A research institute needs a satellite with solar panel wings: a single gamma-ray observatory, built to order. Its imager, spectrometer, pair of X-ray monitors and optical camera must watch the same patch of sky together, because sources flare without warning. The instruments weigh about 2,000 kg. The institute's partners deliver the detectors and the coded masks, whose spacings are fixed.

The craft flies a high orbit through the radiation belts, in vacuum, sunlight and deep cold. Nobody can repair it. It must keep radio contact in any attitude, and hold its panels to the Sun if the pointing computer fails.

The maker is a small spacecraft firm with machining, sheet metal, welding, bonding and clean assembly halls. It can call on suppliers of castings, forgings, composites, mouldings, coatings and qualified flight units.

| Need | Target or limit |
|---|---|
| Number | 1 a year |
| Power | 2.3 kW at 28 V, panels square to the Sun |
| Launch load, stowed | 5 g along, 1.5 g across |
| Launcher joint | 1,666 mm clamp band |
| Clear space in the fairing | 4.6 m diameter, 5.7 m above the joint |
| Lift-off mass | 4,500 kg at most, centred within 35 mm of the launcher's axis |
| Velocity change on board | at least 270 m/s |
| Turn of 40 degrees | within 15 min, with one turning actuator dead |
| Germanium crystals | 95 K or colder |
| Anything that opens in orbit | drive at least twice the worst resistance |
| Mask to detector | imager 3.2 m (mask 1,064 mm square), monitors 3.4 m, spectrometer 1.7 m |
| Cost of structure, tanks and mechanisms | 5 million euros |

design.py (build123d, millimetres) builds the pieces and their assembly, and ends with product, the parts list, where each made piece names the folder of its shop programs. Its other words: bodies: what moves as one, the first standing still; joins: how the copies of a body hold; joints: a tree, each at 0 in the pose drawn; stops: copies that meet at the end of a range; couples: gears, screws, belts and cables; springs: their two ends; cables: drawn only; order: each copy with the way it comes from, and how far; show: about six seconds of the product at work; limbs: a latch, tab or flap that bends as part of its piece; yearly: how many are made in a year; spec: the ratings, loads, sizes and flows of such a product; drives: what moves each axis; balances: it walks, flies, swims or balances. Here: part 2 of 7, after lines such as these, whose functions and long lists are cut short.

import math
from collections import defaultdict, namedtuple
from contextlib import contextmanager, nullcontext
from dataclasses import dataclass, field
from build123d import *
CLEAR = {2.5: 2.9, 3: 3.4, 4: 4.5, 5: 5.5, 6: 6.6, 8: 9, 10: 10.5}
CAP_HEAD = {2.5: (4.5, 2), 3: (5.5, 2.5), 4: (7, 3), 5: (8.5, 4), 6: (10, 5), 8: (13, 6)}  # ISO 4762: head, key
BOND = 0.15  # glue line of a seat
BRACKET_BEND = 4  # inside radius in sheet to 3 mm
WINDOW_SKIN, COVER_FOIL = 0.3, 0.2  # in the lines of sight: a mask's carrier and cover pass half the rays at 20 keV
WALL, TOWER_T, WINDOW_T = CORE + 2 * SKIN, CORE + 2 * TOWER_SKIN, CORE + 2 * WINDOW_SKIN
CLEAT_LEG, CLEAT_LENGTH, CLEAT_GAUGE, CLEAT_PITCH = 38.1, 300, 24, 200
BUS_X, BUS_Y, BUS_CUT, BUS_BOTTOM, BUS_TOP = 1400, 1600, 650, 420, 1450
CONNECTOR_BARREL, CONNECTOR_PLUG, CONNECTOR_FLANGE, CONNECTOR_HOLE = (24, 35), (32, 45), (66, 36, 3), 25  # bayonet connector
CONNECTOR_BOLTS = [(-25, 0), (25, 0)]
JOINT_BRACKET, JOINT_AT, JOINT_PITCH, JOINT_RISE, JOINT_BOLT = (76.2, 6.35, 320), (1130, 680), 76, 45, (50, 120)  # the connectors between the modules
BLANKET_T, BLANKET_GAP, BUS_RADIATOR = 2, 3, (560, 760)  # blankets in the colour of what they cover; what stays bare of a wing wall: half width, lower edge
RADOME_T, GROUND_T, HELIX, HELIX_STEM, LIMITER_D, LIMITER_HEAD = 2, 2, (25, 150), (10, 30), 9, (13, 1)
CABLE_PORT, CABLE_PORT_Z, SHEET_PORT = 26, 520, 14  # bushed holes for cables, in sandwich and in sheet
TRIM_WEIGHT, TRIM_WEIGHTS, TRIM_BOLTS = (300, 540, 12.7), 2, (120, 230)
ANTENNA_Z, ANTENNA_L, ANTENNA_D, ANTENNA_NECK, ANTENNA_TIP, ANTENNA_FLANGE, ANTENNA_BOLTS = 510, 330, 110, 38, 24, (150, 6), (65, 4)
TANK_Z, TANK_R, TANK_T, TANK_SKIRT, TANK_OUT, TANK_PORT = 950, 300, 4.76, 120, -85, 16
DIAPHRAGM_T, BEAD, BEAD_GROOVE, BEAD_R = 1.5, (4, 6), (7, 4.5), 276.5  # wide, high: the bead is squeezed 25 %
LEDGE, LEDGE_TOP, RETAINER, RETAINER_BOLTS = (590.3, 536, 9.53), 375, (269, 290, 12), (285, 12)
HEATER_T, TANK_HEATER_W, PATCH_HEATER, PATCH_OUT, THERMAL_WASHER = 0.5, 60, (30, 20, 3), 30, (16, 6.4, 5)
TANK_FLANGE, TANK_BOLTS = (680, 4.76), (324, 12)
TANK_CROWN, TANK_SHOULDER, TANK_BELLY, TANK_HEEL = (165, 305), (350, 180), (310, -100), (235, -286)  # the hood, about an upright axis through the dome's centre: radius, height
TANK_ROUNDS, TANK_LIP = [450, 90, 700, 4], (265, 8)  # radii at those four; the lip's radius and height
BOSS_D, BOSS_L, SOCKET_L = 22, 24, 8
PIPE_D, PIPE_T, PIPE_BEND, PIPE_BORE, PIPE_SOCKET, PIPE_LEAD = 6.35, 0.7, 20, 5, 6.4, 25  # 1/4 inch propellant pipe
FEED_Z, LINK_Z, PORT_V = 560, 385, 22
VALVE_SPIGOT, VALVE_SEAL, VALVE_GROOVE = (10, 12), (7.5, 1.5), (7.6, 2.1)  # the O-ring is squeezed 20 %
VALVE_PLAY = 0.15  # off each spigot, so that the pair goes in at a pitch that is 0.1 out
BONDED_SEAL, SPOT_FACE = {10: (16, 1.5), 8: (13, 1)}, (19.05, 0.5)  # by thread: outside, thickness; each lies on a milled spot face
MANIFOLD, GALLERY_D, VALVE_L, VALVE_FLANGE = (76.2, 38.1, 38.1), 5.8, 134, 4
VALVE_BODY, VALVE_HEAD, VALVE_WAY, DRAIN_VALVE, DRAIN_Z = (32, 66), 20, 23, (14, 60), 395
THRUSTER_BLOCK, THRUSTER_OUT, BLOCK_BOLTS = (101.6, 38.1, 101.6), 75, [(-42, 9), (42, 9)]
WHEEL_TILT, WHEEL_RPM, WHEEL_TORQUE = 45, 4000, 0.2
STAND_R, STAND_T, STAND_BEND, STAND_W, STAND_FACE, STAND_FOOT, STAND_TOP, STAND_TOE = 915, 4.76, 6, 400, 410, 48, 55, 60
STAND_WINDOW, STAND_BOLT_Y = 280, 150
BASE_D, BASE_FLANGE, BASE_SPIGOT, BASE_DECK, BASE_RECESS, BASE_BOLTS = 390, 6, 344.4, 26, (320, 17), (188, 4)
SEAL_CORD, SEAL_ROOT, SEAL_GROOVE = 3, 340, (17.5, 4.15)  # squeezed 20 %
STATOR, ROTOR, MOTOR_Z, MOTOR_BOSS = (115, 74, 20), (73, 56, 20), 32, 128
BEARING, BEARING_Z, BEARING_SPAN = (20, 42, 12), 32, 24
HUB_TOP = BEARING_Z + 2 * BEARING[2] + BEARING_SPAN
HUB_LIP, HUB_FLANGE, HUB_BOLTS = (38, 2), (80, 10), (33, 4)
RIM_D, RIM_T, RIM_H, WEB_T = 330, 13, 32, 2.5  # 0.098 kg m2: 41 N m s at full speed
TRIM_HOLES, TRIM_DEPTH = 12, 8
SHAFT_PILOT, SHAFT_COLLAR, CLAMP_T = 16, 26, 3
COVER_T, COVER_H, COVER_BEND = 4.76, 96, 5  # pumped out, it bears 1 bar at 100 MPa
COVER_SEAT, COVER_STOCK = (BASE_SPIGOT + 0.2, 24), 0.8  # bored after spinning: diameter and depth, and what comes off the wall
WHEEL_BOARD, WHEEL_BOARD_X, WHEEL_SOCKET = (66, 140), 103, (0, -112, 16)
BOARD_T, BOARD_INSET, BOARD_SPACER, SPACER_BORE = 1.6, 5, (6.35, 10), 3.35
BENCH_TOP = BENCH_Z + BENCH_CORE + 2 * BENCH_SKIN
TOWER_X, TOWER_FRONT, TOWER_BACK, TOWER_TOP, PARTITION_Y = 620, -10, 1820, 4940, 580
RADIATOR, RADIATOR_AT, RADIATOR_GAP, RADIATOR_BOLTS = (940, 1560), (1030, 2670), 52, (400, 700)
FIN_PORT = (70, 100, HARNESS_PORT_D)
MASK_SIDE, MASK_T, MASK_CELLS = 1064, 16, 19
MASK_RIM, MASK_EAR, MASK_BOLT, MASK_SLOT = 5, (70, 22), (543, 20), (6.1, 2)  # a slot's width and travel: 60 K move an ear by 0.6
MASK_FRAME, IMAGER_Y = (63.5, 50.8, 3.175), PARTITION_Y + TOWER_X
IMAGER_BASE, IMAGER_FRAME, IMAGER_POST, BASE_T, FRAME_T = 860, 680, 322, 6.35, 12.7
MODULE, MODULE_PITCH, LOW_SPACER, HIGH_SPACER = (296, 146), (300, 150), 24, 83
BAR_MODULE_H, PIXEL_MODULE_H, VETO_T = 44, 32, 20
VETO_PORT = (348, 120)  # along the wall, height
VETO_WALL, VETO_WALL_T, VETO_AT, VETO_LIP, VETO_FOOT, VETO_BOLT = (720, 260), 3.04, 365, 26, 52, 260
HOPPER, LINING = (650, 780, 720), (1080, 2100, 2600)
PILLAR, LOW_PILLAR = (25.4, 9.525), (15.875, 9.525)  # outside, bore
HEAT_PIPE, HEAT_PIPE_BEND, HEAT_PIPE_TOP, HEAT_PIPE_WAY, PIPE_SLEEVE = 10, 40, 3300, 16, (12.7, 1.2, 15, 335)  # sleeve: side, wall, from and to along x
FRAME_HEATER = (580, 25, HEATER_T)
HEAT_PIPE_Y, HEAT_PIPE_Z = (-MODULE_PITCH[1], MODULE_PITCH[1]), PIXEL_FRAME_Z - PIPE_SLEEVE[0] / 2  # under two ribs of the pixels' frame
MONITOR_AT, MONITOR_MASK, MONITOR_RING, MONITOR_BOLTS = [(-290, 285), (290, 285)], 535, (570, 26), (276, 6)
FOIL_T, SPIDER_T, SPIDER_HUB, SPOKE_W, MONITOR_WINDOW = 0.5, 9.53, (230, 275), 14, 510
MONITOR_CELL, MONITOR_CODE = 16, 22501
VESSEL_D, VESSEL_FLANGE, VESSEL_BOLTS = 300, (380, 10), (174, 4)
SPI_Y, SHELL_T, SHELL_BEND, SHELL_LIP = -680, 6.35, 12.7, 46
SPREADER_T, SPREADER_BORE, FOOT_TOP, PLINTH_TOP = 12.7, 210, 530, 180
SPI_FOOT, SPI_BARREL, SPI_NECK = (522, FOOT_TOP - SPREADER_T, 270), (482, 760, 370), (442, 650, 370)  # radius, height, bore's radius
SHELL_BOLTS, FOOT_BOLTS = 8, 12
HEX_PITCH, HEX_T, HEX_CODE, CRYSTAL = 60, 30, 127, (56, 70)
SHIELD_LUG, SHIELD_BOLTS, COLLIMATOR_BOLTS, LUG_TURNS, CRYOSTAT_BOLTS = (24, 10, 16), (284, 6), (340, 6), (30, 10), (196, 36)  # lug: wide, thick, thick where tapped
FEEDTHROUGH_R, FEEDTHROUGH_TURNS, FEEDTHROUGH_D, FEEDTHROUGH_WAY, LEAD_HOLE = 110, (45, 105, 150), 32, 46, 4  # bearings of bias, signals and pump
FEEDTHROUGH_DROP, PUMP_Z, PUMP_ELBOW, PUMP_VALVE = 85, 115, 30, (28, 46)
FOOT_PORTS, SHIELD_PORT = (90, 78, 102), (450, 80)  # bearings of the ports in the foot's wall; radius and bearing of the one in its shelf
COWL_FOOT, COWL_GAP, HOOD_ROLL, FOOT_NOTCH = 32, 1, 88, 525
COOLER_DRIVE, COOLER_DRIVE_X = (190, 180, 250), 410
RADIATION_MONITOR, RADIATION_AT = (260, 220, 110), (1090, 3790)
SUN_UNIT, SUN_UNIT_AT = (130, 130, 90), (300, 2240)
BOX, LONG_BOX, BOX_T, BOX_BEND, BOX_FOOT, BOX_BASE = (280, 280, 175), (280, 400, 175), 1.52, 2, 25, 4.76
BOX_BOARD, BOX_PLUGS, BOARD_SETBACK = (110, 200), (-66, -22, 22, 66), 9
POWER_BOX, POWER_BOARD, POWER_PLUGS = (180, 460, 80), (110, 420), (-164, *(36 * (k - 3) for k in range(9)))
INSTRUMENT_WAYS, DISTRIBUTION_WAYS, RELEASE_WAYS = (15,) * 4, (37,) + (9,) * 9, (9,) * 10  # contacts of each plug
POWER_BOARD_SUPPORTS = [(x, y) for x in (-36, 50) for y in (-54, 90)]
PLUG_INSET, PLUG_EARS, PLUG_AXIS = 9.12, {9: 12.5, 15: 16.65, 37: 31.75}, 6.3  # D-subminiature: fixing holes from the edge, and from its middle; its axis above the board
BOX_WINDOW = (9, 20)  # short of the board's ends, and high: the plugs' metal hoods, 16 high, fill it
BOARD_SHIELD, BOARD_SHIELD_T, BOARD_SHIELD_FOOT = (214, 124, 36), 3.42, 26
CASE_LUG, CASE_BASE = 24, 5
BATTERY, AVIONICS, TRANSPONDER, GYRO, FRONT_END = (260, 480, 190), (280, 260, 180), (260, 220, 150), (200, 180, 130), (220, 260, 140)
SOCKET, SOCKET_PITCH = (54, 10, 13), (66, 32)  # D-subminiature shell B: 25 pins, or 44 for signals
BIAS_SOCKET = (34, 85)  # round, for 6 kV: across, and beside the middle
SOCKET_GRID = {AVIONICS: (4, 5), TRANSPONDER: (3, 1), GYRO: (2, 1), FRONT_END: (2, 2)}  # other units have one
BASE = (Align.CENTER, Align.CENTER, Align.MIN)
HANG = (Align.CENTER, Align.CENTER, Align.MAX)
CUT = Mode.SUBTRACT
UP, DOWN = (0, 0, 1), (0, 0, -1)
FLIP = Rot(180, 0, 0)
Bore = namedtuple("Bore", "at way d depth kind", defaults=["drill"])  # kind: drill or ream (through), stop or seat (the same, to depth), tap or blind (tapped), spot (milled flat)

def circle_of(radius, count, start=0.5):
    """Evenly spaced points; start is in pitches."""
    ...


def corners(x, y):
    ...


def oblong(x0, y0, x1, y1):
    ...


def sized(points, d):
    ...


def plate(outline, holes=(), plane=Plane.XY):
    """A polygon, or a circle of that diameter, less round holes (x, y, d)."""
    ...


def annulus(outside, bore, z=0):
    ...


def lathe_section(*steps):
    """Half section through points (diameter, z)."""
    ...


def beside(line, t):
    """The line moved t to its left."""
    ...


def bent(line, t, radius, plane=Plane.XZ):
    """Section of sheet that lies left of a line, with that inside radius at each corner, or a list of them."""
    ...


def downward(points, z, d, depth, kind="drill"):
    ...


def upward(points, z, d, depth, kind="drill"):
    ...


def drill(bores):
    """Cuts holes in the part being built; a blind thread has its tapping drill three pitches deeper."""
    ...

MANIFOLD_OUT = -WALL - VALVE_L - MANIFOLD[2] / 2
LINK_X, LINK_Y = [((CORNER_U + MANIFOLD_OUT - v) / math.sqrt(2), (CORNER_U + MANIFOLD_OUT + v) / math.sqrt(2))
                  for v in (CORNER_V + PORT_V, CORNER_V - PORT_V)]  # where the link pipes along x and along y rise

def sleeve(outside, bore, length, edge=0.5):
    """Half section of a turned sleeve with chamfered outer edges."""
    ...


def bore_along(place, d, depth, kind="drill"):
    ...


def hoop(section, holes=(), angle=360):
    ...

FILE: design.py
def connector():
    """A flanged receptacle with its keyed plug mated, from the flange's seat; its barrel passes the panel."""
    (barrel, behind), (plug_d, out), (length, width, t) = CONNECTOR_BARREL, CONNECTOR_PLUG, CONNECTOR_FLANGE
    with BuildPart() as pair:
        with BuildSketch():
            SlotOverall(length, width)
        extrude(amount=t)
        revolve(lathe_section((0, -behind), (barrel, -behind), (barrel, 2 * t), (plug_d, 2 * t), (plug_d, out / 2), (barrel, out / 2 + t), (barrel, out), (0, out)), Axis.Z)
        drill(upward(CONNECTOR_BOLTS, 0, CLEAR[6], t))
    return pair.part


def make_arming_plug():
    """All eight firing lines of one release board run through it. The safe plug, which it replaces on the launch pad, leaves them open and shorts each initiator."""
    return connector()


def make_battery_plug():
    """Both poles of a battery run through it: while it is out, the craft is dead."""
    return connector()


def make_umbilical_socket():
    """Ground power, battery charging and the data bus, until lift-off."""
    return connector()


def make_wing_connector():
    return connector()


def make_module_connector():
    return connector()


JOINT_SEATS = [Pos(JOINT_BRACKET[1], JOINT_PITCH * (k - 1.5), JOINT_RISE) * Rot(0, 90, 0) * Rot(0, 0, 90) for k in range(4)]
JOINT_BOLTS = [(JOINT_BOLT[0], -JOINT_BOLT[1]), JOINT_BOLT]
JOINT_BRACKET_HOLES = (upward(JOINT_BOLTS, 0, CLEAR[6], JOINT_BRACKET[1]) + [bore_along(seat * FLIP, CONNECTOR_HOLE, JOINT_BRACKET[1]) for seat in JOINT_SEATS]
                       + [bore_along(seat * Pos(x, y) * FLIP, 6, JOINT_BRACKET[1], "tap") for seat in JOINT_SEATS for x, y in CONNECTOR_BOLTS])


def make_connector_bracket():
    """Angle along y, on the upper deck: the payload module's looms are plugged in here, from outside."""
    leg, t, length = JOINT_BRACKET
    with BuildPart() as angle:
        extrude(plate([(0, 0), (leg, 0), (leg, t), (t, t), (t, leg), (0, leg)], plane=Plane.XZ), length / 2, both=True)
        drill(JOINT_BRACKET_HOLES)
    return angle.part


TRIM_WEIGHT_BOLTS = corners(*TRIM_BOLTS) + [(-TRIM_BOLTS[0], 0), (TRIM_BOLTS[0], 0)]


def make_trim_weight():
    """Stacked in the -y wall after weighing; two bring the fuelled craft's centre of mass within 30 of the launcher's axis."""
    return flat(corners(TRIM_WEIGHT[0] / 2, TRIM_WEIGHT[1] / 2), TRIM_WEIGHT[2], sized(TRIM_WEIGHT_BOLTS, CLEAR[6]))


ANTENNA_HOLES = upward(circle_of(*ANTENNA_BOLTS), 0, LIMITER_D + 2 * BOND, ANTENNA_FLANGE[1])


def make_antenna_cone():
    """Radome of a low-gain antenna: a thin nylon shell, 19 mm or more from the helix."""
    (flange, t), r, length = ANTENNA_FLANGE, ANTENNA_D / 2, ANTENNA_L - GROUND_T
    outside = [(r, 0), (r, ANTENNA_NECK), (ANTENNA_TIP / 2, length), (0, length)]
    with BuildPart() as cone:
        revolve(plate([(flange / 2, 0), (flange / 2, t), (r, t), *outside[1:], *beside(outside, RADOME_T)[::-1]], plane=Plane.XZ), Axis.Z)
        drill(ANTENNA_HOLES)
    return cone.part


def make_flange_sleeve():
    """Takes a screw's preload, under which the nylon would creep."""
    t, (head, rise) = ANTENNA_FLANGE[1], LIMITER_HEAD
    with BuildPart() as limiter:
        revolve(lathe_section((CLEAR[6], 0), (LIMITER_D, 0), (LIMITER_D, t), (head, t), (head, t + rise), (CLEAR[6], t + rise)), Axis.Z)
    return limiter.part


def make_antenna_helix():
    """On its ground plate, which the radome's screws clamp."""
    (d, length), (stem, rise) = HELIX, HELIX_STEM
    with BuildPart() as helix:
        extrude(plate(ANTENNA_FLANGE[0], sized(circle_of(*ANTENNA_BOLTS), CLEAR[6])), GROUND_T)
        revolve(lathe_section((0, 0), (stem, 0), (stem, rise), (d, rise), (d, rise + length), (0, rise + length)), Axis.Z)
    return helix.part


# ---------------------------------------------------------------- propulsion
def make_tank_half():
    """The pole is at z = 0; two halves are welded at the girth, and hold 173 litres: 135 kg of hydrazine, under nitrogen that falls from 24 to 5.5 bar."""
    with BuildPart() as half:
        with BuildSketch(Plane.XZ):
            with Locations((0, TANK_R)):
                Circle(TANK_R)
                Circle(TANK_R - TANK_T, mode=CUT)
            Polygon(*oblong(TANK_PORT / 2, -1, TANK_R + 1, TANK_R), align=None, mode=Mode.INTERSECT)
            Polygon(*oblong(TANK_R - TANK_T, TANK_R, TANK_R, TANK_R + TANK_SKIRT), align=None)
        revolve(axis=Axis.Z)
    return half.part


DIAPHRAGM_R, DIAPHRAGM_NECK = TANK_R - TANK_T - BOND, LEDGE[1] / 2 - BOND
LEDGE_HOLES = downward(circle_of(*RETAINER_BOLTS), LEDGE[2], 4, 5, "blind")
RETAINER_HOLES = upward(circle_of(*RETAINER_BOLTS), 0, CLEAR[4], RETAINER[2])
GROOVE_IN, GROOVE_OUT = BEAD_R - BEAD_GROOVE[0] / 2, BEAD_R + BEAD_GROOVE[0] / 2
RETAINER_SECTION = [(RETAINER[0], DIAPHRAGM_T), (GROOVE_IN, DIAPHRAGM_T), (GROOVE_IN, BEAD_GROOVE[1]), (GROOVE_OUT, BEAD_GROOVE[1]), (GROOVE_OUT, 0),
                    (RETAINER[1], 0), RETAINER[1:], (RETAINER[0], RETAINER[2])]


def cup(dome, neck, top):
    """Half section of a tank's dome, cut back to that neck, which runs on to the top."""
    with BuildSketch(Plane.XZ) as sketch:
        with Locations((0, TANK_R)):
            Circle(dome)
        Polygon(*oblong(0, -TANK_R, neck, TANK_R), align=None, mode=Mode.INTERSECT)
        Polygon(*oblong(0, TANK_R, neck, top), align=None)
    return sketch.sketch


def make_tank_diaphragm():
    """Parts nitrogen from hydrazine, so that the tank feeds, drains and vents in any attitude. Drawn empty and slack; the gas stretches it onto the outlet's half,
    and turned over it holds 140 litres."""
    top = LEDGE_TOP + DIAPHRAGM_T
    with BuildPart() as diaphragm:
        revolve(cup(DIAPHRAGM_R, DIAPHRAGM_NECK, top), Axis.Z)
        revolve(cup(DIAPHRAGM_R - DIAPHRAGM_T, DIAPHRAGM_NECK - DIAPHRAGM_T, top), Axis.Z, mode=CUT)
        extrude(annulus(2 * BEAD_R, 2 * DIAPHRAGM_NECK - DIAPHRAGM_T, LEDGE_TOP), DIAPHRAGM_T)
        extrude(annulus(2 * BEAD_R + BEAD[0], 2 * BEAD_R - BEAD[0], LEDGE_TOP), BEAD[1])
    return diaphragm.part


def make_bead_ledge():
    """Welded tight into the outlet's half, from below; the bead seals on its flat face, whatever the spun bore's size. Its tapped holes are blind."""
    return hoop(oblong(LEDGE[1] / 2, 0, LEDGE[0] / 2, LEDGE[2]), LEDGE_HOLES)


def make_diaphragm_retainer():
    """Screwed down metal to metal on the ledge: its groove traps the bead and squeezes it by 1.5, give or take 0.35."""
    return hoop(RETAINER_SECTION, RETAINER_HOLES)


FLANGE_TOP = THERMAL_WASHER[2] + TANK_FLANGE[1]


def make_thermal_washer():
    """With their screws, twelve pass 0.5 W/K from a tank to its wall."""
    return ring_part(*THERMAL_WASHER)


def dome_bore(out):
    """Clears the tank's dome, so far out from the wall."""
    return 2 * (math.sqrt(TANK_R ** 2 - (out - TANK_OUT) ** 2) + BOND)


def make_flange_blanket():
    return blanket_of(TANK_FLANGE[0], [(0, 0, dome_bore(FLANGE_TOP) - 2 * BLANKET_GAP), *sized(circle_of(*TANK_BOLTS), CAP_HEAD[6][0])])


def make_tank_hood():
    """Over the dome that stands out of the wall, about the dome's centre, y up: a low crown, a broad shoulder and a belly that curves in to a lip.
    Hoops in its seams hold it clear of the tank, so that it breaks up what strikes it. It loses 7 W, and comes off to reach the fill valve."""
    brim = FLANGE_TOP + BLANKET_T - TANK_OUT
    inside = [(0, TANK_CROWN[1]), TANK_CROWN, TANK_SHOULDER, TANK_BELLY, TANK_HEEL, (0, TANK_HEEL[1])]
    floor = TANK_HEEL[1] - BLANKET_T
    with BuildPart() as hood:
        revolve(bent(inside, BLANKET_T, TANK_ROUNDS, Plane.XY), Axis.Y)
        revolve(plate(oblong(TANK_HEEL[0] - TANK_LIP[1], floor, TANK_LIP[0], floor + TANK_LIP[1])), Axis.Y)
        split(bisect_by=Plane.XY.offset(brim))
        drill(upward(circle_of(*TANK_BOLTS), brim, CAP_HEAD[6][0] + BLANKET_GAP, 5))
    return hood.part


def make_tank_jacket():
    """Over all of the tank that lies inside the wall, and over its heater: it loses 5 W to a bay at 250 K, and 10 W to one at 190 K."""
    r, top = TANK_R + 2 * BOND + HEATER_T, -POLE_OUT - WALL - BLANKET_T
    with BuildPart() as jacket:
        revolve(cup(r + BLANKET_T, r + BLANKET_T, top), Axis.Z)
        revolve(cup(r, r, top), Axis.Z, mode=CUT)
        drill(upward([(0, 0)], -2 * BLANKET_T, BOSS_D + 2, 4 * BLANKET_T) + [Bore((0, -2 * r, TANK_R + TANK_HEATER_W / 2), (0, 1, 0), 36, 4 * r)])
    return jacket.part


def make_tank_heater():
    return ring_part(2 * (TANK_R + BOND + HEATER_T), 2 * (TANK_R + BOND), TANK_HEATER_W)


def make_patch_heater():
    return slab(*PATCH_HEATER)


def make_block_heater():
    """A thruster block radiates 10 W."""
    return slab(*PATCH_HEATER)


def line_heater(half):
    """Along the straight run of a pipe, which radiates 1 W a metre."""
    r = PIPE_D / 2 + 0.05
    with BuildPart() as strip:
        with BuildSketch(Plane.YZ):
            Circle(r + HEATER_T)
            Circle(r, mode=CUT)
            Polygon((0, 0), (-PIPE_D, -PIPE_D), (PIPE_D, -PIPE_D), align=None, mode=Mode.INTERSECT)
        extrude(amount=half - PIPE_BEND, both=True)
    return strip.part


def make_short_line_heater():
    return line_heater(LINK_X[0])


def make_long_line_heater():
    return line_heater(LINK_Y[1])


def make_pipe_heater():
    return line_heater((TANK_Z - FEED_Z) / 2)


def make_tank_flange():
    with BuildPart() as flange:
        extrude(plate(TANK_FLANGE[0], [(0, 0, dome_bore(THERMAL_WASHER[2])), *sized(circle_of(*TANK_BOLTS), CLEAR[6])]), TANK_FLANGE[1])
    return flange.part


def make_tank_boss():
    """Outlet: the spigot stands in the tank's pole, the socket takes the pipe."""
    with BuildPart() as boss:
        revolve(lathe_section((PIPE_BORE, -2), (TANK_PORT - 0.2, -2), (TANK_PORT - 0.2, 0), (BOSS_D, 0), (BOSS_D, 2), (10, 2), (10, BOSS_L),
                              (PIPE_SOCKET, BOSS_L), (PIPE_SOCKET, BOSS_L - SOCKET_L), (PIPE_BORE, BOSS_L - SOCKET_L)), Axis.Z)
    return boss.part


def make_fill_valve():
    with BuildPart() as valve:
        revolve(lathe_section((0, -2), (TANK_PORT - 0.2, -2), (TANK_PORT - 0.2, 0), (BOSS_D, 0), (BOSS_D, 2), (12, 2), (12, 12), (0, 12)), Axis.Z)
    return valve.part


POLE_OUT = TANK_OUT - 2 * TANK_SKIRT - TANK_R
PIPE_TURN = POLE_OUT - BOSS_L - PIPE_LEAD - PIPE_BEND
TANK_PIPE_LINE = [(TANK_Z, POLE_OUT - BOSS_L + SOCKET_L), (TANK_Z, PIPE_TURN), (FEED_Z, PIPE_TURN), (FEED_Z, MANIFOLD_OUT - MANIFOLD[2] / 2 + SOCKET_L)]


def link_line(half):
    top = FEED_Z - MANIFOLD[1] / 2 + SOCKET_L
    return [(-half, top), (-half, LINK_Z), (half, LINK_Z), (half, top)]


def pipe(line):
    """Bent in the plane y = 0 through points (x, z)."""
    with BuildPart() as tube:
        with BuildLine(Plane.XZ) as path:
            FilletPolyline(*line, radius=PIPE_BEND)
        first, second = (Vector(x, 0, z) for x, z in line[:2])
        sweep(plate(PIPE_D, [(0, 0, PIPE_D - 2 * PIPE_T)], Plane(first, z_dir=second - first)), path.line)
    return tube.part


def make_tank_pipe():
    return pipe(TANK_PIPE_LINE)


def make_short_link_pipe():
    return pipe(link_line(LINK_X[0]))


def make_long_link_pipe():
    return pipe(link_line(LINK_Y[1]))


def make_pipe_saddle():
    """Hangs from the deck; the pipe lies along x."""
    slot = PIPE_D + 0.15
    with BuildPart() as saddle:
        extrude(plate(oblong(-12, -4, 12, BUS_BOTTOM - LINK_Z), [(0, 0, slot)], Plane.YZ), 8, both=True)
        Box(16, slot, slot, align=HANG, mode=CUT)
    return saddle.part


def pipe_port(at, way, depth):
    return [Bore(at, way, GALLERY_D, depth, "stop"), Bore(at, way, PIPE_SOCKET, SOCKET_L, "stop")]


def sealed_port(at, way, thread, depth):
    """A thread under the spot face of its bonded seal."""
    return [Bore(at, way, *SPOT_FACE, "spot"), Bore(tuple(Vector(at) + Vector(way) * SPOT_FACE[1]), way, thread, depth, "blind")]


def gallery(block, z):
    """A cross drilling past all the ports, closed by what screws into its mouth."""
    mouth = (block[0] / 2, 0, z)
    return [Bore(mouth, (-1, 0, 0), GALLERY_D, block[0] / 2 + PORT_V + 4, "stop"), *sealed_port(mouth, (-1, 0, 0), 8, 10)]


MANIFOLD_HOLES = [*pipe_port((0, 0, -MANIFOLD[2] / 2), UP, MANIFOLD[2] - 4), pipe_port((0, 0, MANIFOLD[2] / 2), DOWN, 0)[1], *gallery(MANIFOLD, 0),
                  *(bore for v in (-PORT_V, 0, PORT_V) for bore in pipe_port((v, -MANIFOLD[1] / 2, 0), (0, 1, 0), MANIFOLD[1] / 2))]
VALVE_PORTS = [(-PORT_V, 0), (PORT_V, 0)]
VALVE_SOCKETS = [hole for bore in ((8, THRUSTER_OUT + 3, "stop"), (VALVE_SPIGOT[0], VALVE_SPIGOT[1] + 2, "seat"), (VALVE_SPIGOT[0] + 1.5, 0.3, "stop")) for hole in upward(VALVE_PORTS, 0, *bore)]
THRUSTER_BLOCK_HOLES = [*VALVE_SOCKETS, *upward(BLOCK_BOLTS, 0, 6, 15, "blind"),
                        *(bore for v in (-PORT_V, PORT_V) for bore in sealed_port((v, -THRUSTER_BLOCK[1] / 2, THRUSTER_OUT), (0, 1, 0), 10, 13.5))]


def make_manifold():
    """Joins a tank to its latch valves, to its fill and drain valve, and to both neighbouring tanks."""
    with BuildPart() as block:
        Box(*MANIFOLD)
        drill(MANIFOLD_HOLES)
    return block.part


def make_thruster_block():
    """Each thruster has a passage of its own, from its own latch valve."""
    with BuildPart() as block:
        Box(*THRUSTER_BLOCK, align=BASE)
        drill(THRUSTER_BLOCK_HOLES)
    return block.part


VALVE_SEAL_Z = WALL + VALVE_SPIGOT[1] / 2


def make_latch_valve():
    """Two valves behind one filter, each with its own coil, seat and outlet: branch A at -x, branch B at +x. z = 0 is the wall's inner face."""
    d, tip, (body, length) = VALVE_SPIGOT[0] - VALVE_PLAY, WALL + VALVE_SPIGOT[1], VALVE_BODY
    cross, inlet = -length - VALVE_HEAD / 2, -VALVE_L - SOCKET_L
    with BuildPart() as valve:
        Box(THRUSTER_BLOCK[0], 44, VALVE_FLANGE, align=HANG)
        with Locations(*VALVE_PORTS):
            Cylinder(body / 2, length + VALVE_HEAD, align=HANG)
            Cylinder(d / 2, tip, align=BASE)
        chamfer(valve.edges().group_by(Axis.Z)[-1], 0.5)
        with Locations((0, 0, cross)):
            Box(2 * PORT_V, body + 2, VALVE_HEAD)
        revolve(lathe_section((0, cross), (28, cross), (28, -108), (PIPE_D, -112), (PIPE_D, inlet), (0, inlet)), Axis.Z)
        with BuildSketch(Plane.XY.offset(VALVE_SEAL_Z)), Locations(*VALVE_PORTS):
            Circle(d)
            Circle(VALVE_GROOVE[0] / 2, mode=CUT)
        extrude(amount=VALVE_GROOVE[1] / 2, both=True, mode=CUT)
        drill(downward(BLOCK_BOLTS, 0, CLEAR[6], VALVE_FLANGE) + downward(VALVE_PORTS, tip, PIPE_BORE, tip - cross) + upward([(0, 0)], inlet, PIPE_BORE, cross - inlet)
              + [Bore((-PORT_V - PIPE_BORE, 0, cross), (1, 0, 0), 1.5 * PIPE_BORE, 2 * (PORT_V + PIPE_BORE))])
    return valve.part


def o_ring(bore, cord):
    with BuildPart() as ring:
        Torus((bore + cord) / 2, cord / 2)
    return ring.part


def make_valve_seal():
    return o_ring(*VALVE_SEAL)


def make_thruster_seal():
    return ring_part(BONDED_SEAL[10][0], 10, BONDED_SEAL[10][1])


def make_port_seal():
    return ring_part(BONDED_SEAL[8][0], 8, BONDED_SEAL[8][1])


def make_thruster():
    """Valve, heat barrier, catalyst bed and nozzle, from the inlet's shoulder."""
    with BuildPart() as thruster:
        revolve(lathe_section((4, -12), (10, -12), (10, 0), (36, 0), (36, 38), (16, 41), (16, 50), (32, 53), (32, 76), (10, 82), (34, 110),
                              (32, 110), (4, 80)), Axis.Z)
    return thruster.part


def make_pressure_sensor():
    with BuildPart() as sensor:
        revolve(lathe_section((0, -9), (8, -9), (8, 0), (24, 0), (24, 60), (0, 60)), Axis.Z)
    return sensor.part


def make_drain_valve():
    """From its capped mouth under the lower deck up into the manifold: the tanks are filled ahead of the filters, with the latch valves shut."""
    (d, length), top = DRAIN_VALVE, FEED_Z - MANIFOLD[1] / 2 + SOCKET_L - DRAIN_Z
    with BuildPart() as valve:
        revolve(lathe_section((0, 0), (d, 0), (d, length), (PIPE_D, length + 4), (PIPE_D, top), (PIPE_BORE, top), (PIPE_BORE, length), (0, length)), Axis.Z)
    return valve.part


# ---------------------------------------------------------------- reaction wheel
STAND_RUN, STAND_RISE = STAND_FACE * math.cos(math.radians(WHEEL_TILT)), STAND_FACE * math.sin(math.radians(WHEEL_TILT))
STAND_END = 2 * STAND_FOOT + STAND_TOP + STAND_RUN
STAND_LINE = [(0, 0), (STAND_FOOT, 0), (STAND_FOOT, STAND_TOE + STAND_RISE), (STAND_FOOT + STAND_TOP, STAND_TOE + STAND_RISE),
              (STAND_END - STAND_FOOT, STAND_TOE), (STAND_END - STAND_FOOT, 0), (STAND_END, 0)]
STAND_SEAT = Pos(STAND_FOOT + STAND_TOP + STAND_RUN / 2, 0, STAND_TOE + STAND_RISE / 2) * Rot(0, WHEEL_TILT, 0) * Pos(0, 0, STAND_T)
STAND_BOLTS = [(x, y) for x in (12, STAND_END - 12) for y in (-STAND_BOLT_Y, STAND_BOLT_Y)]
STAND_AXIS = tuple(Plane(STAND_SEAT).z_dir * -1)
STAND_HOLES = [Bore(tuple((STAND_SEAT * Pos(x, y)).position), STAND_AXIS, 4, STAND_T, "tap") for x, y in circle_of(*BASE_BOLTS)]


def make_wheel_stand():
    with BuildPart() as stand:
        extrude(bent(STAND_LINE, STAND_T, STAND_BEND), STAND_W / 2, both=True)
        drill(STAND_HOLES + upward(STAND_BOLTS, 0, CLEAR[6], STAND_T) + [Bore(tuple(STAND_SEAT.position), STAND_AXIS, STAND_WINDOW, STAND_T)])
    return stand.part


def board_holes(size, x=0):
    return [(x + a, b) for a, b in corners(size[0] / 2 - BOARD_INSET, size[1] / 2 - BOARD_INSET) + POWER_BOARD_SUPPORTS * (size == POWER_BOARD)]


COVER_SCREWS = circle_of(*BASE_BOLTS, 0)
WHEEL_BASE_HOLES = (upward(circle_of(*BASE_BOLTS), 0, CLEAR[4], BASE_FLANGE) + upward(COVER_SCREWS, 0, 4, BASE_FLANGE, "tap")
                    + downward(board_holes(WHEEL_BOARD, WHEEL_BOARD_X), BASE_DECK, 3, 5.5, "blind")
                    + downward([WHEEL_SOCKET[:2]], BASE_DECK, WHEEL_SOCKET[2], BASE_DECK - BASE_RECESS[1]))


def make_wheel_base():
    groove, width = SEAL_GROOVE
    top = MOTOR_Z + STATOR[2]
    with BuildPart() as base:
        revolve(lathe_section((SHAFT_PILOT, BASE_RECESS[1]), BASE_RECESS, (BASE_RECESS[0], 0), (BASE_D, 0), (BASE_D, BASE_FLANGE), (BASE_SPIGOT, BASE_FLANGE),
                              (BASE_SPIGOT, BASE_DECK - 2), (BASE_SPIGOT - 2, BASE_DECK), (MOTOR_BOSS, BASE_DECK), (MOTOR_BOSS, top), (STATOR[0] + 1.1, top),
                              (STATOR[0] + 0.1, top - 0.5), (STATOR[0] + 0.1, MOTOR_Z), (STATOR[0] - 6, MOTOR_Z), (STATOR[0] - 6, BASE_DECK), (SHAFT_PILOT, BASE_DECK)), Axis.Z)
        extrude(annulus(BASE_D, SEAL_ROOT, groove), width, mode=CUT)
        drill(WHEEL_BASE_HOLES)
    return base.part


SHAFT_ENDS = (BASE_RECESS[1] + 0.5, HUB_TOP - 0.5)
SHAFT_HOLES = upward([(0, 0)], SHAFT_ENDS[0], 8, 16, "blind") + downward([(0, 0)], SHAFT_ENDS[1], 8, 16, "blind")


def make_wheel_shaft():
    """Stands still; its seat takes two 6004 bearings. Its pilot is sealed in the base with adhesive."""
    (low, high), pilot, seat = SHAFT_ENDS, SHAFT_PILOT - 0.03, BEARING[0]
    with BuildPart() as shaft:
        revolve(lathe_section((0, low), (pilot - 1, low), (pilot, low + 0.5), (pilot, BASE_DECK), (SHAFT_COLLAR, BASE_DECK), (SHAFT_COLLAR, BEARING_Z),
                              (seat, BEARING_Z), (seat, high - 0.5), (seat - 1, high), (0, high)), Axis.Z)
        drill(SHAFT_HOLES)
    return shaft.part


def make_clamp_washer():
    with BuildPart() as washer:
        revolve(sleeve(SHAFT_COLLAR, CLEAR[8], CLAMP_T, 0.3), Axis.Z)
    return washer.part


HUB_HOLES = downward(circle_of(*HUB_BOLTS), HUB_TOP, 4, HUB_FLANGE[1], "tap")


def make_wheel_hub():
    low, flange, seat = BEARING_Z - HUB_LIP[1], HUB_FLANGE[0] - 0.04, ROTOR[1] - 0.05
    with BuildPart() as hub:
        revolve(lathe_section((HUB_LIP[0], low), (seat - 1, low), (seat, low + 0.5), (seat, MOTOR_Z + ROTOR[2]), (seat + 3, MOTOR_Z + ROTOR[2]),
                              (seat + 3, HUB_TOP - HUB_FLANGE[1]), (flange, HUB_TOP - HUB_FLANGE[1]), (flange, HUB_TOP - 0.5), (flange - 1, HUB_TOP),
                              (BEARING[1] + 1, HUB_TOP), (BEARING[1], HUB_TOP - 0.5), (BEARING[1], BEARING_Z), (HUB_LIP[0], BEARING_Z)), Axis.Z)
        drill(HUB_HOLES)
    return hub.part


def make_inner_spacer():
    """Lapped a few hundredths shorter than the outer spacer at fitting, it sets the bearings' preload; drawn equal"""
    with BuildPart() as spacer:
        revolve(sleeve(SHAFT_COLLAR, BEARING[0] + 0.2, BEARING_SPAN, 0.3), Axis.Z)
    return spacer.part


def make_outer_spacer():
    with BuildPart() as spacer:
        revolve(sleeve(BEARING[1] - 0.2, HUB_LIP[0] - 1, BEARING_SPAN, 0.3), Axis.Z)
    return spacer.part


FLYWHEEL_BOSS = 4
WEB_UNDER = HUB_TOP - 2
FLYWHEEL_HOLES = (downward(circle_of(*HUB_BOLTS), HUB_TOP + FLYWHEEL_BOSS, CLEAR[4], FLYWHEEL_BOSS)
                  + downward(circle_of((RIM_D - RIM_T) / 2, TRIM_HOLES), WEB_UNDER + WEB_T, 4, TRIM_DEPTH, "blind"))


def make_flywheel():
    """Piloted on the hub, where it also shuts in the bearings' outer rings. The rotor is balanced on its bearings to 5 g mm, by grub screws in the rim's holes."""
    under, bore, boss = WEB_UNDER, RIM_D - 2 * RIM_T, HUB_FLANGE[0] + 12
    top = under + WEB_T
    with BuildPart() as wheel:
        revolve(lathe_section((HUB_LIP[0], HUB_TOP), (HUB_FLANGE[0], HUB_TOP), (HUB_FLANGE[0], under), (bore, under), (bore, top - RIM_H), (RIM_D, top - RIM_H),
                              (RIM_D, top), (boss, top), (boss, HUB_TOP + FLYWHEEL_BOSS), (HUB_LIP[0], HUB_TOP + FLYWHEEL_BOSS)), Axis.Z)
        drill(FLYWHEEL_HOLES)
    return wheel.part


COVER_R = COVER_SEAT[0] / 2 - COVER_STOCK + COVER_T
COVER_LINE = [(0, 0), (COVER_R, 0), (COVER_R, COVER_H - COVER_T), (BASE_D / 2, COVER_H - COVER_T)]
COVER_HOLES = downward(circle_of(*BASE_BOLTS) + COVER_SCREWS, COVER_H, CLEAR[4], COVER_T)


def make_wheel_cover():
    """The O-ring seals in its turned seat."""
    with BuildPart() as cover:
        revolve(bent(COVER_LINE, COVER_T, COVER_BEND), Axis.Z)
        drill(COVER_HOLES + downward([(0, 0)], COVER_H, *COVER_SEAT))
    return cover.part


def ring_part(outside, bore, height):
    with BuildPart() as ring:
        extrude(annulus(outside, bore), height)
    return ring.part


def make_wheel_stator():
    return ring_part(*STATOR)

def make_wheel_rotor():
    return ring_part(*ROTOR)


def make_bearing_inner_ring():
    return ring_part(27, BEARING[0], BEARING[2])


def make_bearing_outer_ring():
    return ring_part(BEARING[1], 27.2, BEARING[2])


def make_wheel_seal():
    return o_ring(SEAL_ROOT, SEAL_CORD)


def make_wheel_socket():
    """Hermetic keyed socket; z = 0 is the deck's underside."""
    d, deck = WHEEL_SOCKET[2], BASE_DECK - BASE_RECESS[1]
    with BuildPart() as socket:
        revolve(lathe_section((0, deck + 3), (d - 0.1, deck + 3), (d - 0.1, 0), (d + 8, 0), (d + 8, -2), (d, -2), (d, -10), (0, -10)), Axis.Z)
    return socket.part


def board(size, plugs=(), ways=()):
    ears = [(PLUG_INSET - size[0] / 2, y + s * PLUG_EARS[n]) for y, n in zip(plugs, ways) for s in (-1, 1)]
    with BuildPart() as laminate:
        extrude(plate(corners(size[0] / 2, size[1] / 2), sized(board_holes(size) + ears, 3.2)), BOARD_T)
    return laminate.part


def make_wheel_driver_board():
    return board(WHEEL_BOARD)


def make_board_spacer():
    return ring_part(BOARD_SPACER[0], SPACER_BORE, BOARD_SPACER[1])


# ---------------------------------------------------------------- electronics boxes
PLUG_RISE = BOARD_SPACER[1] + BOARD_T + PLUG_AXIS  # above the base


def box_board(size):
    """A box's board, the x of its middle, and its plugs, which stand at the window in the -x wall."""
    outline, plugs = (POWER_BOARD, POWER_PLUGS) if size == POWER_BOX else (BOX_BOARD, BOX_PLUGS)
    return outline, BOARD_SETBACK + (outline[0] - size[0]) / 2, plugs


def cowl_bolts(size, foot):
    return [(s * (size[0] / 2 + foot - 10), y) for s in (-1, 1) for y in (30, size[1] - 20)]


BOARD_SHIELD_AT = Pos(2 * BOX_T + BOARD_SHIELD[1] - BOX[0] / 2, 0, BOX_BASE) * Rot(0, 0, 90)
BOARD_SHIELD_BOLTS = cowl_bolts(BOARD_SHIELD, BOARD_SHIELD_FOOT)


def box_base_holes(size):
    shield_bolts = [tuple((BOARD_SHIELD_AT * Pos(x, y)).position)[:2] for x, y in BOARD_SHIELD_BOLTS]
    return downward(board_holes(*box_board(size)[:2]) + shield_bolts * (size != POWER_BOX), BOX_BASE, 3, BOX_BASE, "tap")


def box_bolts(size):
    return corners(size[0] / 2 + BOX_FOOT - 10, size[1] / 2 - 30)


def box_base(size):
    with BuildPart() as base:
        extrude(plate(corners(size[0] / 2 + BOX_FOOT, size[1] / 2), sized(box_bolts(size), CLEAR[6])), BOX_BASE)
        drill(box_base_holes(size))
    return base.part


def hat(width, height, foot):
    """Inside line of a hat section that stands on its feet."""
    return [(-width / 2 - foot, 0), (-width / 2, 0), (-width / 2, height), (width / 2, height), (width / 2, 0), (width / 2 + foot, 0)]


def cowl(size, t, foot, holes):
    """A hat section along y, with a wall across it at y = 0."""
    width, depth, height = size
    x, h, start = width / 2 - t, height - t, 2 * t + BRACKET_BEND
    with BuildPart() as hood:
        extrude(bent(hat(2 * x, h, foot + t), t, BRACKET_BEND, Plane.XZ.offset(-start)), start - depth)
        extrude(bent([(t, COWL_GAP), (t, h), (start + 10, h)], t, BRACKET_BEND, Plane.YZ), x - BRACKET_BEND - t, both=True)
        drill(holes)
    return hood.part


def make_board_shield():
    """The bench's boxes stand outside the hull, in the radiation belts. With the cover this puts 3.1 g/cm2 over a board, as much as 11 mm of aluminium,
    and stops electrons to 6 MeV; base and bench put 2.7 under it, and the plugs close its open end."""
    return cowl(BOARD_SHIELD, BOARD_SHIELD_T, BOARD_SHIELD_FOOT, upward(BOARD_SHIELD_BOLTS, 0, CLEAR[3], BOARD_SHIELD_T))


def box_cover(size):
    x, y, h = size[0] / 2 - BOX_T, size[1] / 2 - BOX_T, size[2] - BOX_BASE - BOX_T
    with BuildPart() as cover:
        extrude(bent(hat(2 * x, h, BOX_FOOT + BOX_T), BOX_T, BOX_BEND), y - BOX_BEND - BOX_T, both=True)
        extrude(bent([(-y, 0.5), (-y, h), (y, h), (y, 0.5)], BOX_T, BOX_BEND, Plane.YZ), x - BOX_BEND - BOX_T, both=True)
        drill(upward(box_bolts(size), 0, CLEAR[6], BOX_T))
        with Locations((-x, 0, PLUG_RISE)):
            Box(2 * BOX_T, box_board(size)[0][1] - 2 * BOX_WINDOW[0], BOX_WINDOW[1], mode=CUT)
    return cover.part


def make_box_base():
    return box_base(BOX)


def make_long_box_base():
    return box_base(LONG_BOX)


def make_power_box_base():
    return box_base(POWER_BOX)


def make_box_cover():
    return box_cover(BOX)


def make_long_box_cover():
    return box_cover(LONG_BOX)


def make_power_box_cover():
    return box_cover(POWER_BOX)


def make_distribution_board():
    return board(POWER_BOARD, POWER_PLUGS, DISTRIBUTION_WAYS)


def make_release_board():
    return board(POWER_BOARD, POWER_PLUGS, RELEASE_WAYS)


def make_instrument_board():
    return board(BOX_BOARD, BOX_PLUGS, INSTRUMENT_WAYS)


def case_bolts(size):
    return corners(size[0] / 2 + CASE_LUG / 2, size[1] / 2 - 25)


def case_sockets(size):
    """Where the plugs of a bought unit stand, on its +y end."""
    columns, rows = SOCKET_GRID.get(size, (1, 1))
    return [(SOCKET_PITCH[0] * (i - (columns - 1) / 2), size[1] / 2 + SOCKET[1], size[2] / 2 + SOCKET_PITCH[1] * (j - (rows - 1) / 2)) for j in range(rows) for i in range(columns)]


def unit_case(size):
    """A bought unit: case, bolting flange and D-subminiature sockets."""
    with BuildPart() as unit:
        Box(*size, align=BASE)
        fillet(unit.edges().filter_by(Axis.Z), 8)
        extrude(plate(corners(size[0] / 2 + CASE_LUG, size[1] / 2 - 10), sized(case_bolts(size), CLEAR[6])), CASE_BASE)
        with Locations(*case_sockets(size)):
            Box(*SOCKET, align=(Align.CENTER, Align.MAX, Align.CENTER))
    return unit.part


def make_battery():
    return unit_case(BATTERY)


def make_main_regulator():
    return unit_case(AVIONICS)


def make_failure_detection_unit():
    return unit_case(AVIONICS)


def make_central_computer():
    return unit_case(AVIONICS)


def make_attitude_computer():
    return unit_case(AVIONICS)


def make_transponder():
    return unit_case(TRANSPONDER)


def make_gyro_package():
    return unit_case(GYRO)


def make_germanium_front_end():
    """The bias has a round high-voltage socket of its own."""
    with BuildPart() as unit:
        add(unit_case(FRONT_END))
        with Locations(Pos(BIAS_SOCKET[1], FRONT_END[1] / 2, FRONT_END[2] / 2) * Rot(-90, 0, 0)):
            Cylinder(BIAS_SOCKET[0] / 2, SOCKET[1], align=BASE)
    return unit.part


def make_cooler_drive():
    return unit_case(COOLER_DRIVE)


def make_radiation_monitor():
    return unit_case(RADIATION_MONITOR)


def make_sun_sensor_unit():
    return unit_case(SUN_UNIT)


# ---------------------------------------------------------------- imager
QUARTERS = [Rot(0, 0, 90 * k) for k in range(4)]
FRAME_BOLT = MASK_FRAME[0] / 2 - TOWER_T - CLEAT_GAUGE
FRAME_BOLTS, HEAD_HOLE = [(x, FRAME_BOLT) for x in (-CLEAT_PITCH / 2, CLEAT_PITCH / 2)], 11
MASK_FRAME_HOLES = downward(FRAME_BOLTS, MASK_FRAME[1] / 2, HEAD_HOLE, MASK_FRAME[2]) + upward(FRAME_BOLTS, -MASK_FRAME[1] / 2, CLEAR[6], MASK_FRAME[2])


def box_tube(width, height, wall, length):
    """Along x, about the origin."""
    with BuildPart() as tube:
        Box(length, width, height)
        Box(length, width - 2 * wall, height - 2 * wall, mode=CUT)
    return tube.part


def make_mask_frame_bar():
    """One of four, mitred; +y is outward. Its screws pass the upper wall and bear on the lower one."""
    w = MASK_FRAME[0]
    with BuildPart() as bar:
        add(box_tube(*MASK_FRAME, 2 * TOWER_X))
        extrude(plate([(w - TOWER_X, -w / 2), (TOWER_X - w, -w / 2), (TOWER_X, w / 2), (-TOWER_X, w / 2)]), w, both=True, mode=Mode.INTERSECT)
        drill(MASK_FRAME_HOLES)
    return bar.part


def all_round(points):
    """The points, on each of four sides."""
    return [tuple((turn * Pos(x, y)).position)[:2] for turn in QUARTERS for x, y in points]


MASK_BOLTS = [(MASK_BOLT[0], -MASK_BOLT[1]), MASK_BOLT]


def make_imager_mask():
    """Tungsten; half the cells are open, in a uniformly redundant array. It lies on its carrier, unbonded: radial slots in four dry-filmed ears
    keep it centred and let the aluminium shrink under it."""
    n, cell = MASK_CELLS, MASK_SIDE / MASK_CELLS
    squares = {k * k % n for k in range(1, n)}
    opened = [(i, j) for i in range(1, n) for j in range(n) if j == 0 or (i in squares) == (j in squares)]
    with BuildPart() as mask:
        with BuildSketch():
            Rectangle(MASK_SIDE + 2 * MASK_RIM, MASK_SIDE + 2 * MASK_RIM)
            with PolarLocations(0, 2, angular_range=180):
                Rectangle(MASK_SIDE + 2 * MASK_EAR[1], MASK_EAR[0])
            with PolarLocations(0, 4), Locations(*MASK_BOLTS):
                SlotCenterToCenter(MASK_SLOT[1], MASK_SLOT[0], mode=CUT)
            with Locations(*[((i - n // 2) * cell, (j - n // 2) * cell) for i, j in opened]):
                Rectangle(cell - 2, cell - 2, mode=CUT)
        extrude(amount=MASK_T)
    return mask.part


def make_mask_cover():
    """Thermal foil over the imager's mask, cut out over the frame's screws."""
    screws = all_round([(x, TOWER_X - MASK_FRAME[0] / 2 + y) for x, y in FRAME_BOLTS])
    return flat(corners(TOWER_X, TOWER_X), COVER_FOIL, sized(screws, HEAD_HOLE))


IMAGER_POSTS = all_round([(IMAGER_POST, 0), (IMAGER_POST, IMAGER_POST)])
MODULES = [((i - 0.5) * MODULE_PITCH[0], (j - 1.5) * MODULE_PITCH[1]) for i in range(2) for j in range(4)]
VETO_BOLT_OUT, HOPPER_BOLT_OUT = VETO_FOOT - 12, VETO_LIP - 8
VETO_BOLTS = [(x, y) for a, b in corners(VETO_AT + VETO_BOLT_OUT, VETO_BOLT) for x, y in ((a, b), (b, a))]
HOPPER_BOLTS = circle_of(VETO_AT + HOPPER_BOLT_OUT, 4, 0)
VETO_WALL_HOLES = downward([(HOPPER_BOLT_OUT, 0)], VETO_WALL[1], CLEAR[4], VETO_WALL_T)


def make_imager_base():
    with BuildPart() as base:
        extrude(plate(corners(IMAGER_BASE / 2, IMAGER_BASE / 2), sized(VETO_BOLTS + IMAGER_POSTS, CLEAR[8])), BASE_T)
    return base.part


def make_detector_frame():
    """Carries the eight modules of one layer, each over its window, on eight pillars."""
    with BuildPart() as frame:
        with BuildSketch():
            RectangleRounded(IMAGER_FRAME, IMAGER_FRAME, 10)
            with Locations(*MODULES):
                RectangleRounded(MODULE[0] - 30, MODULE[1] - 30, 8, mode=CUT)
        extrude(amount=FRAME_T)
        drill(upward(IMAGER_POSTS, 0, CLEAR[8], FRAME_T))
    return frame.part


def make_low_pillar():
    """Titanium: the eight pass 0.75 W/K between bench and imager."""
    return ring_part(*LOW_PILLAR, LOW_SPACER)


def make_high_pillar():
    return ring_part(*PILLAR, HIGH_SPACER)


def slab(*size):
    with BuildPart() as block:
        Box(*size, align=BASE)
    return block.part


def make_pixel_module():
    """2,048 cadmium telluride pixels on their read-out."""
    return slab(*MODULE, PIXEL_MODULE_H)


def make_bar_module():
    """512 caesium iodide bars with photodiodes."""
    return slab(*MODULE, BAR_MODULE_H)


def make_floor_veto():
    return slab(*MODULE, VETO_T)


def make_side_veto():
    """One of its two holes passes a heat pipe, whichever half of a wall it covers."""
    x, y = IMAGER_FRAME / 4 - HEAT_PIPE_Y[1], VETO_WALL[1] / 2 + BASE_T - HEAT_PIPE_Z
    return flat(corners(IMAGER_FRAME / 4 - 1, VETO_WALL[1] / 2 - 10), VETO_T, sized([(-x, y), (x, y)], HEAT_PIPE_WAY))


def make_heat_pipe():
    """From under the pixels' frame out to a radiator, and up its back. Four carry the imager's 176 W, with the frame near 0 C; their gas load shuts them off
    below -5 C."""
    x, start = TOWER_X + RADIATOR_GAP - HEAT_PIPE / 2, PIPE_SLEEVE[2] + 5
    with BuildPart() as pipe_run:
        with BuildLine(Plane.XZ) as path:
            FilletPolyline((start, 0), (x, 0), (x, HEAT_PIPE_TOP - BENCH_TOP - HEAT_PIPE_Z), radius=HEAT_PIPE_BEND)
        sweep(plate(corners(HEAT_PIPE / 2, HEAT_PIPE / 2), plane=Plane.YZ.offset(start)), path.line)
    return pipe_run.part


def make_pipe_sleeve():
    """Bonded under a rib of the frame; a heat pipe slides into it on conductive filler."""
    side, wall, start, end = PIPE_SLEEVE
    return box_tube(side, side, wall, end - start)


def make_frame_heater():
    return slab(*FRAME_HEATER)


def make_veto_wall():
    """A channel that opens outward, along y."""
    length, height = VETO_WALL
    with BuildPart() as wall:
        extrude(bent([(VETO_LIP, height), (0, height), (0, 0), (VETO_FOOT, 0)], VETO_WALL_T, BRACKET_BEND), length / 2, both=True)
        drill(VETO_WALL_HOLES + upward([(VETO_BOLT_OUT, y) for y in (-VETO_BOLT, VETO_BOLT)], 0, CLEAR[8], VETO_WALL_T))
        drill([Bore((0, *VETO_PORT), (1, 0, 0), SHEET_PORT, VETO_WALL_T), *(Bore((0, y, HEAT_PIPE_Z - BASE_T), (1, 0, 0), HEAT_PIPE_WAY, VETO_WALL_T) for y in HEAT_PIPE_Y)])
    return wall.part


def make_hopper():
    """Tungsten sheet, 1 mm."""
    bottom, top, height = HOPPER
    with BuildPart() as hopper:
        extrude(plate(corners(VETO_AT + VETO_LIP, VETO_AT + VETO_LIP), sized(HOPPER_BOLTS, CLEAR[4])), 1)
        for less, mode in ((0, Mode.ADD), (1, CUT)):
            loft([plate(corners(side / 2 - less, side / 2 - less), plane=Plane.XY.offset(z)) for side, z in ((bottom, 0), (top, height))], ruled=True, mode=mode)
    return hopper.part


def make_lead_lining():
    return slab(*LINING[:2], 1)


# ---------------------------------------------------------------- X-ray monitors
MONITOR_RING_SECTION = oblong(MONITOR_MASK / 2, 0, MONITOR_RING[0] / 2, MONITOR_RING[1])
MONITOR_RING_HOLES = upward(circle_of(*MONITOR_BOLTS, 0), 0, CLEAR[6], MONITOR_RING[1])


def make_monitor_ring():
    return hoop(MONITOR_RING_SECTION, MONITOR_RING_HOLES)


def honeycomb(rings, pitch=HEX_PITCH):
    """Cells (i, j) of a hexagonal array, with their places."""
    span = range(-rings, rings + 1)
    return {(i, j): (pitch * (i + j / 2), pitch * j * math.sqrt(3) / 2) for i in span for j in span if abs(i + j) <= rings}


def make_monitor_mask():
    """Tungsten foil; a quarter of its cells are open, by the fourth powers of a prime."""
    powers = {k ** 4 % MONITOR_CODE for k in range(1, MONITOR_CODE)}
    cells = honeycomb(MONITOR_WINDOW // MONITOR_CELL, MONITOR_CELL)
    opened = [at for (i, j), at in cells.items() if (i + 150 * j) % MONITOR_CODE in powers and 2 * math.hypot(*at) < MONITOR_WINDOW - MONITOR_CELL]
    return flat(MONITOR_RING[0], FOIL_T, sized(circle_of(*MONITOR_BOLTS, 0), CLEAR[6]) + sized(opened, MONITOR_CELL - 0.5))


def make_monitor_spider():
    """Clamps and stiffens the foil."""
    with BuildPart() as spider:
        with BuildSketch():
            Circle(MONITOR_RING[0] / 2)
            Circle(MONITOR_MASK / 2 - 8, mode=CUT)
            with PolarLocations(0, MONITOR_BOLTS[1] // 2, angular_range=180):
                Rectangle(MONITOR_MASK, SPOKE_W)
            Circle(SPIDER_HUB[1] / 2)
            Circle(SPIDER_HUB[0] / 2, mode=CUT)
        extrude(amount=SPIDER_T)
        drill(upward(circle_of(*MONITOR_BOLTS, 0), 0, CLEAR[6], SPIDER_T))
    return spider.part


def make_monitor_detector():
    """Xenon chamber under its collimator; the microstrip plate lies 25 below the flange."""
    flange, t = VESSEL_FLANGE
    with BuildPart() as vessel:
        revolve(lathe_section((0, -150), (200, -150), (VESSEL_D, -90), (VESSEL_D, 0), (flange, 0), (flange, t), (VESSEL_D, t), (VESSEL_D, 110), (250, 110), (250, 100), (0, 100)), Axis.Z)
        drill(upward(circle_of(*VESSEL_BOLTS), 0, CLEAR[6], t))
    return vessel.part


# ---------------------------------------------------------------- spectrometer
def shell_line(size):
    """A section lies upside down here: its shelf at z = 0, its bolting flange on top."""
    r, height, bore = size
    return [(bore, 0), (r, 0), (r, height - SHELL_T), (r + SHELL_LIP, height - SHELL_T)]


def shell_bolts(size, count=SHELL_BOLTS, start=0.5):
    return circle_of(size[0] + 20, count, start)


def polar(radius, bearing):
    return radius * math.cos(math.radians(bearing)), radius * math.sin(math.radians(bearing))


def lug_bolts(circle, turn):
    """Between the columns of photomultipliers."""
    return circle_of(*circle, turn * circle[1] / 360)


SHIELD_LUGS, FOOT_LUGS, RING_LUGS = lug_bolts(SHIELD_BOLTS, LUG_TURNS[0]), lug_bolts(COLLIMATOR_BOLTS, LUG_TURNS[0]), lug_bolts(COLLIMATOR_BOLTS, LUG_TURNS[1])
FEEDTHROUGHS = [polar(FEEDTHROUGH_R, turn) for turn in FEEDTHROUGH_TURNS]
BIAS_AT, SIGNAL_AT = FEEDTHROUGHS[:2]
PUMP_TURN = FEEDTHROUGH_TURNS[2]
FOOT_BOLTS_AT = shell_bolts(SPI_FOOT, FOOT_BOLTS, 0)
SPI_FOOT_HOLES = (downward(FOOT_BOLTS_AT, SPI_FOOT[1], CLEAR[8], SHELL_T) + upward(shell_bolts(SPI_BARREL), 0, 6, SHELL_T + 1, "tap")
                  + [Bore((*polar(SPI_FOOT[0] + 1, -bearing), FOOT_TOP - FIN_PORT[1]), (*polar(-1, -bearing), 0), CABLE_PORT, SHELL_T + 3) for bearing in FOOT_PORTS]
                  + [Bore((*polar(SPI_FOOT[0] + 1, -PUMP_TURN), FOOT_TOP - PUMP_Z), (*polar(-1, -PUMP_TURN), 0), SHEET_PORT, SHELL_T + 3)]
                  + upward([polar(SHIELD_PORT[0], -SHIELD_PORT[1])], 0, SHEET_PORT, SHELL_T) + upward(FOOT_LUGS, 0, CLEAR[8], SHELL_T))
SPI_BARREL_HOLES = downward(shell_bolts(SPI_BARREL), SPI_BARREL[1], CLEAR[6], SHELL_T) + upward(shell_bolts(SPI_NECK), 0, 6, SHELL_T + 1, "tap")
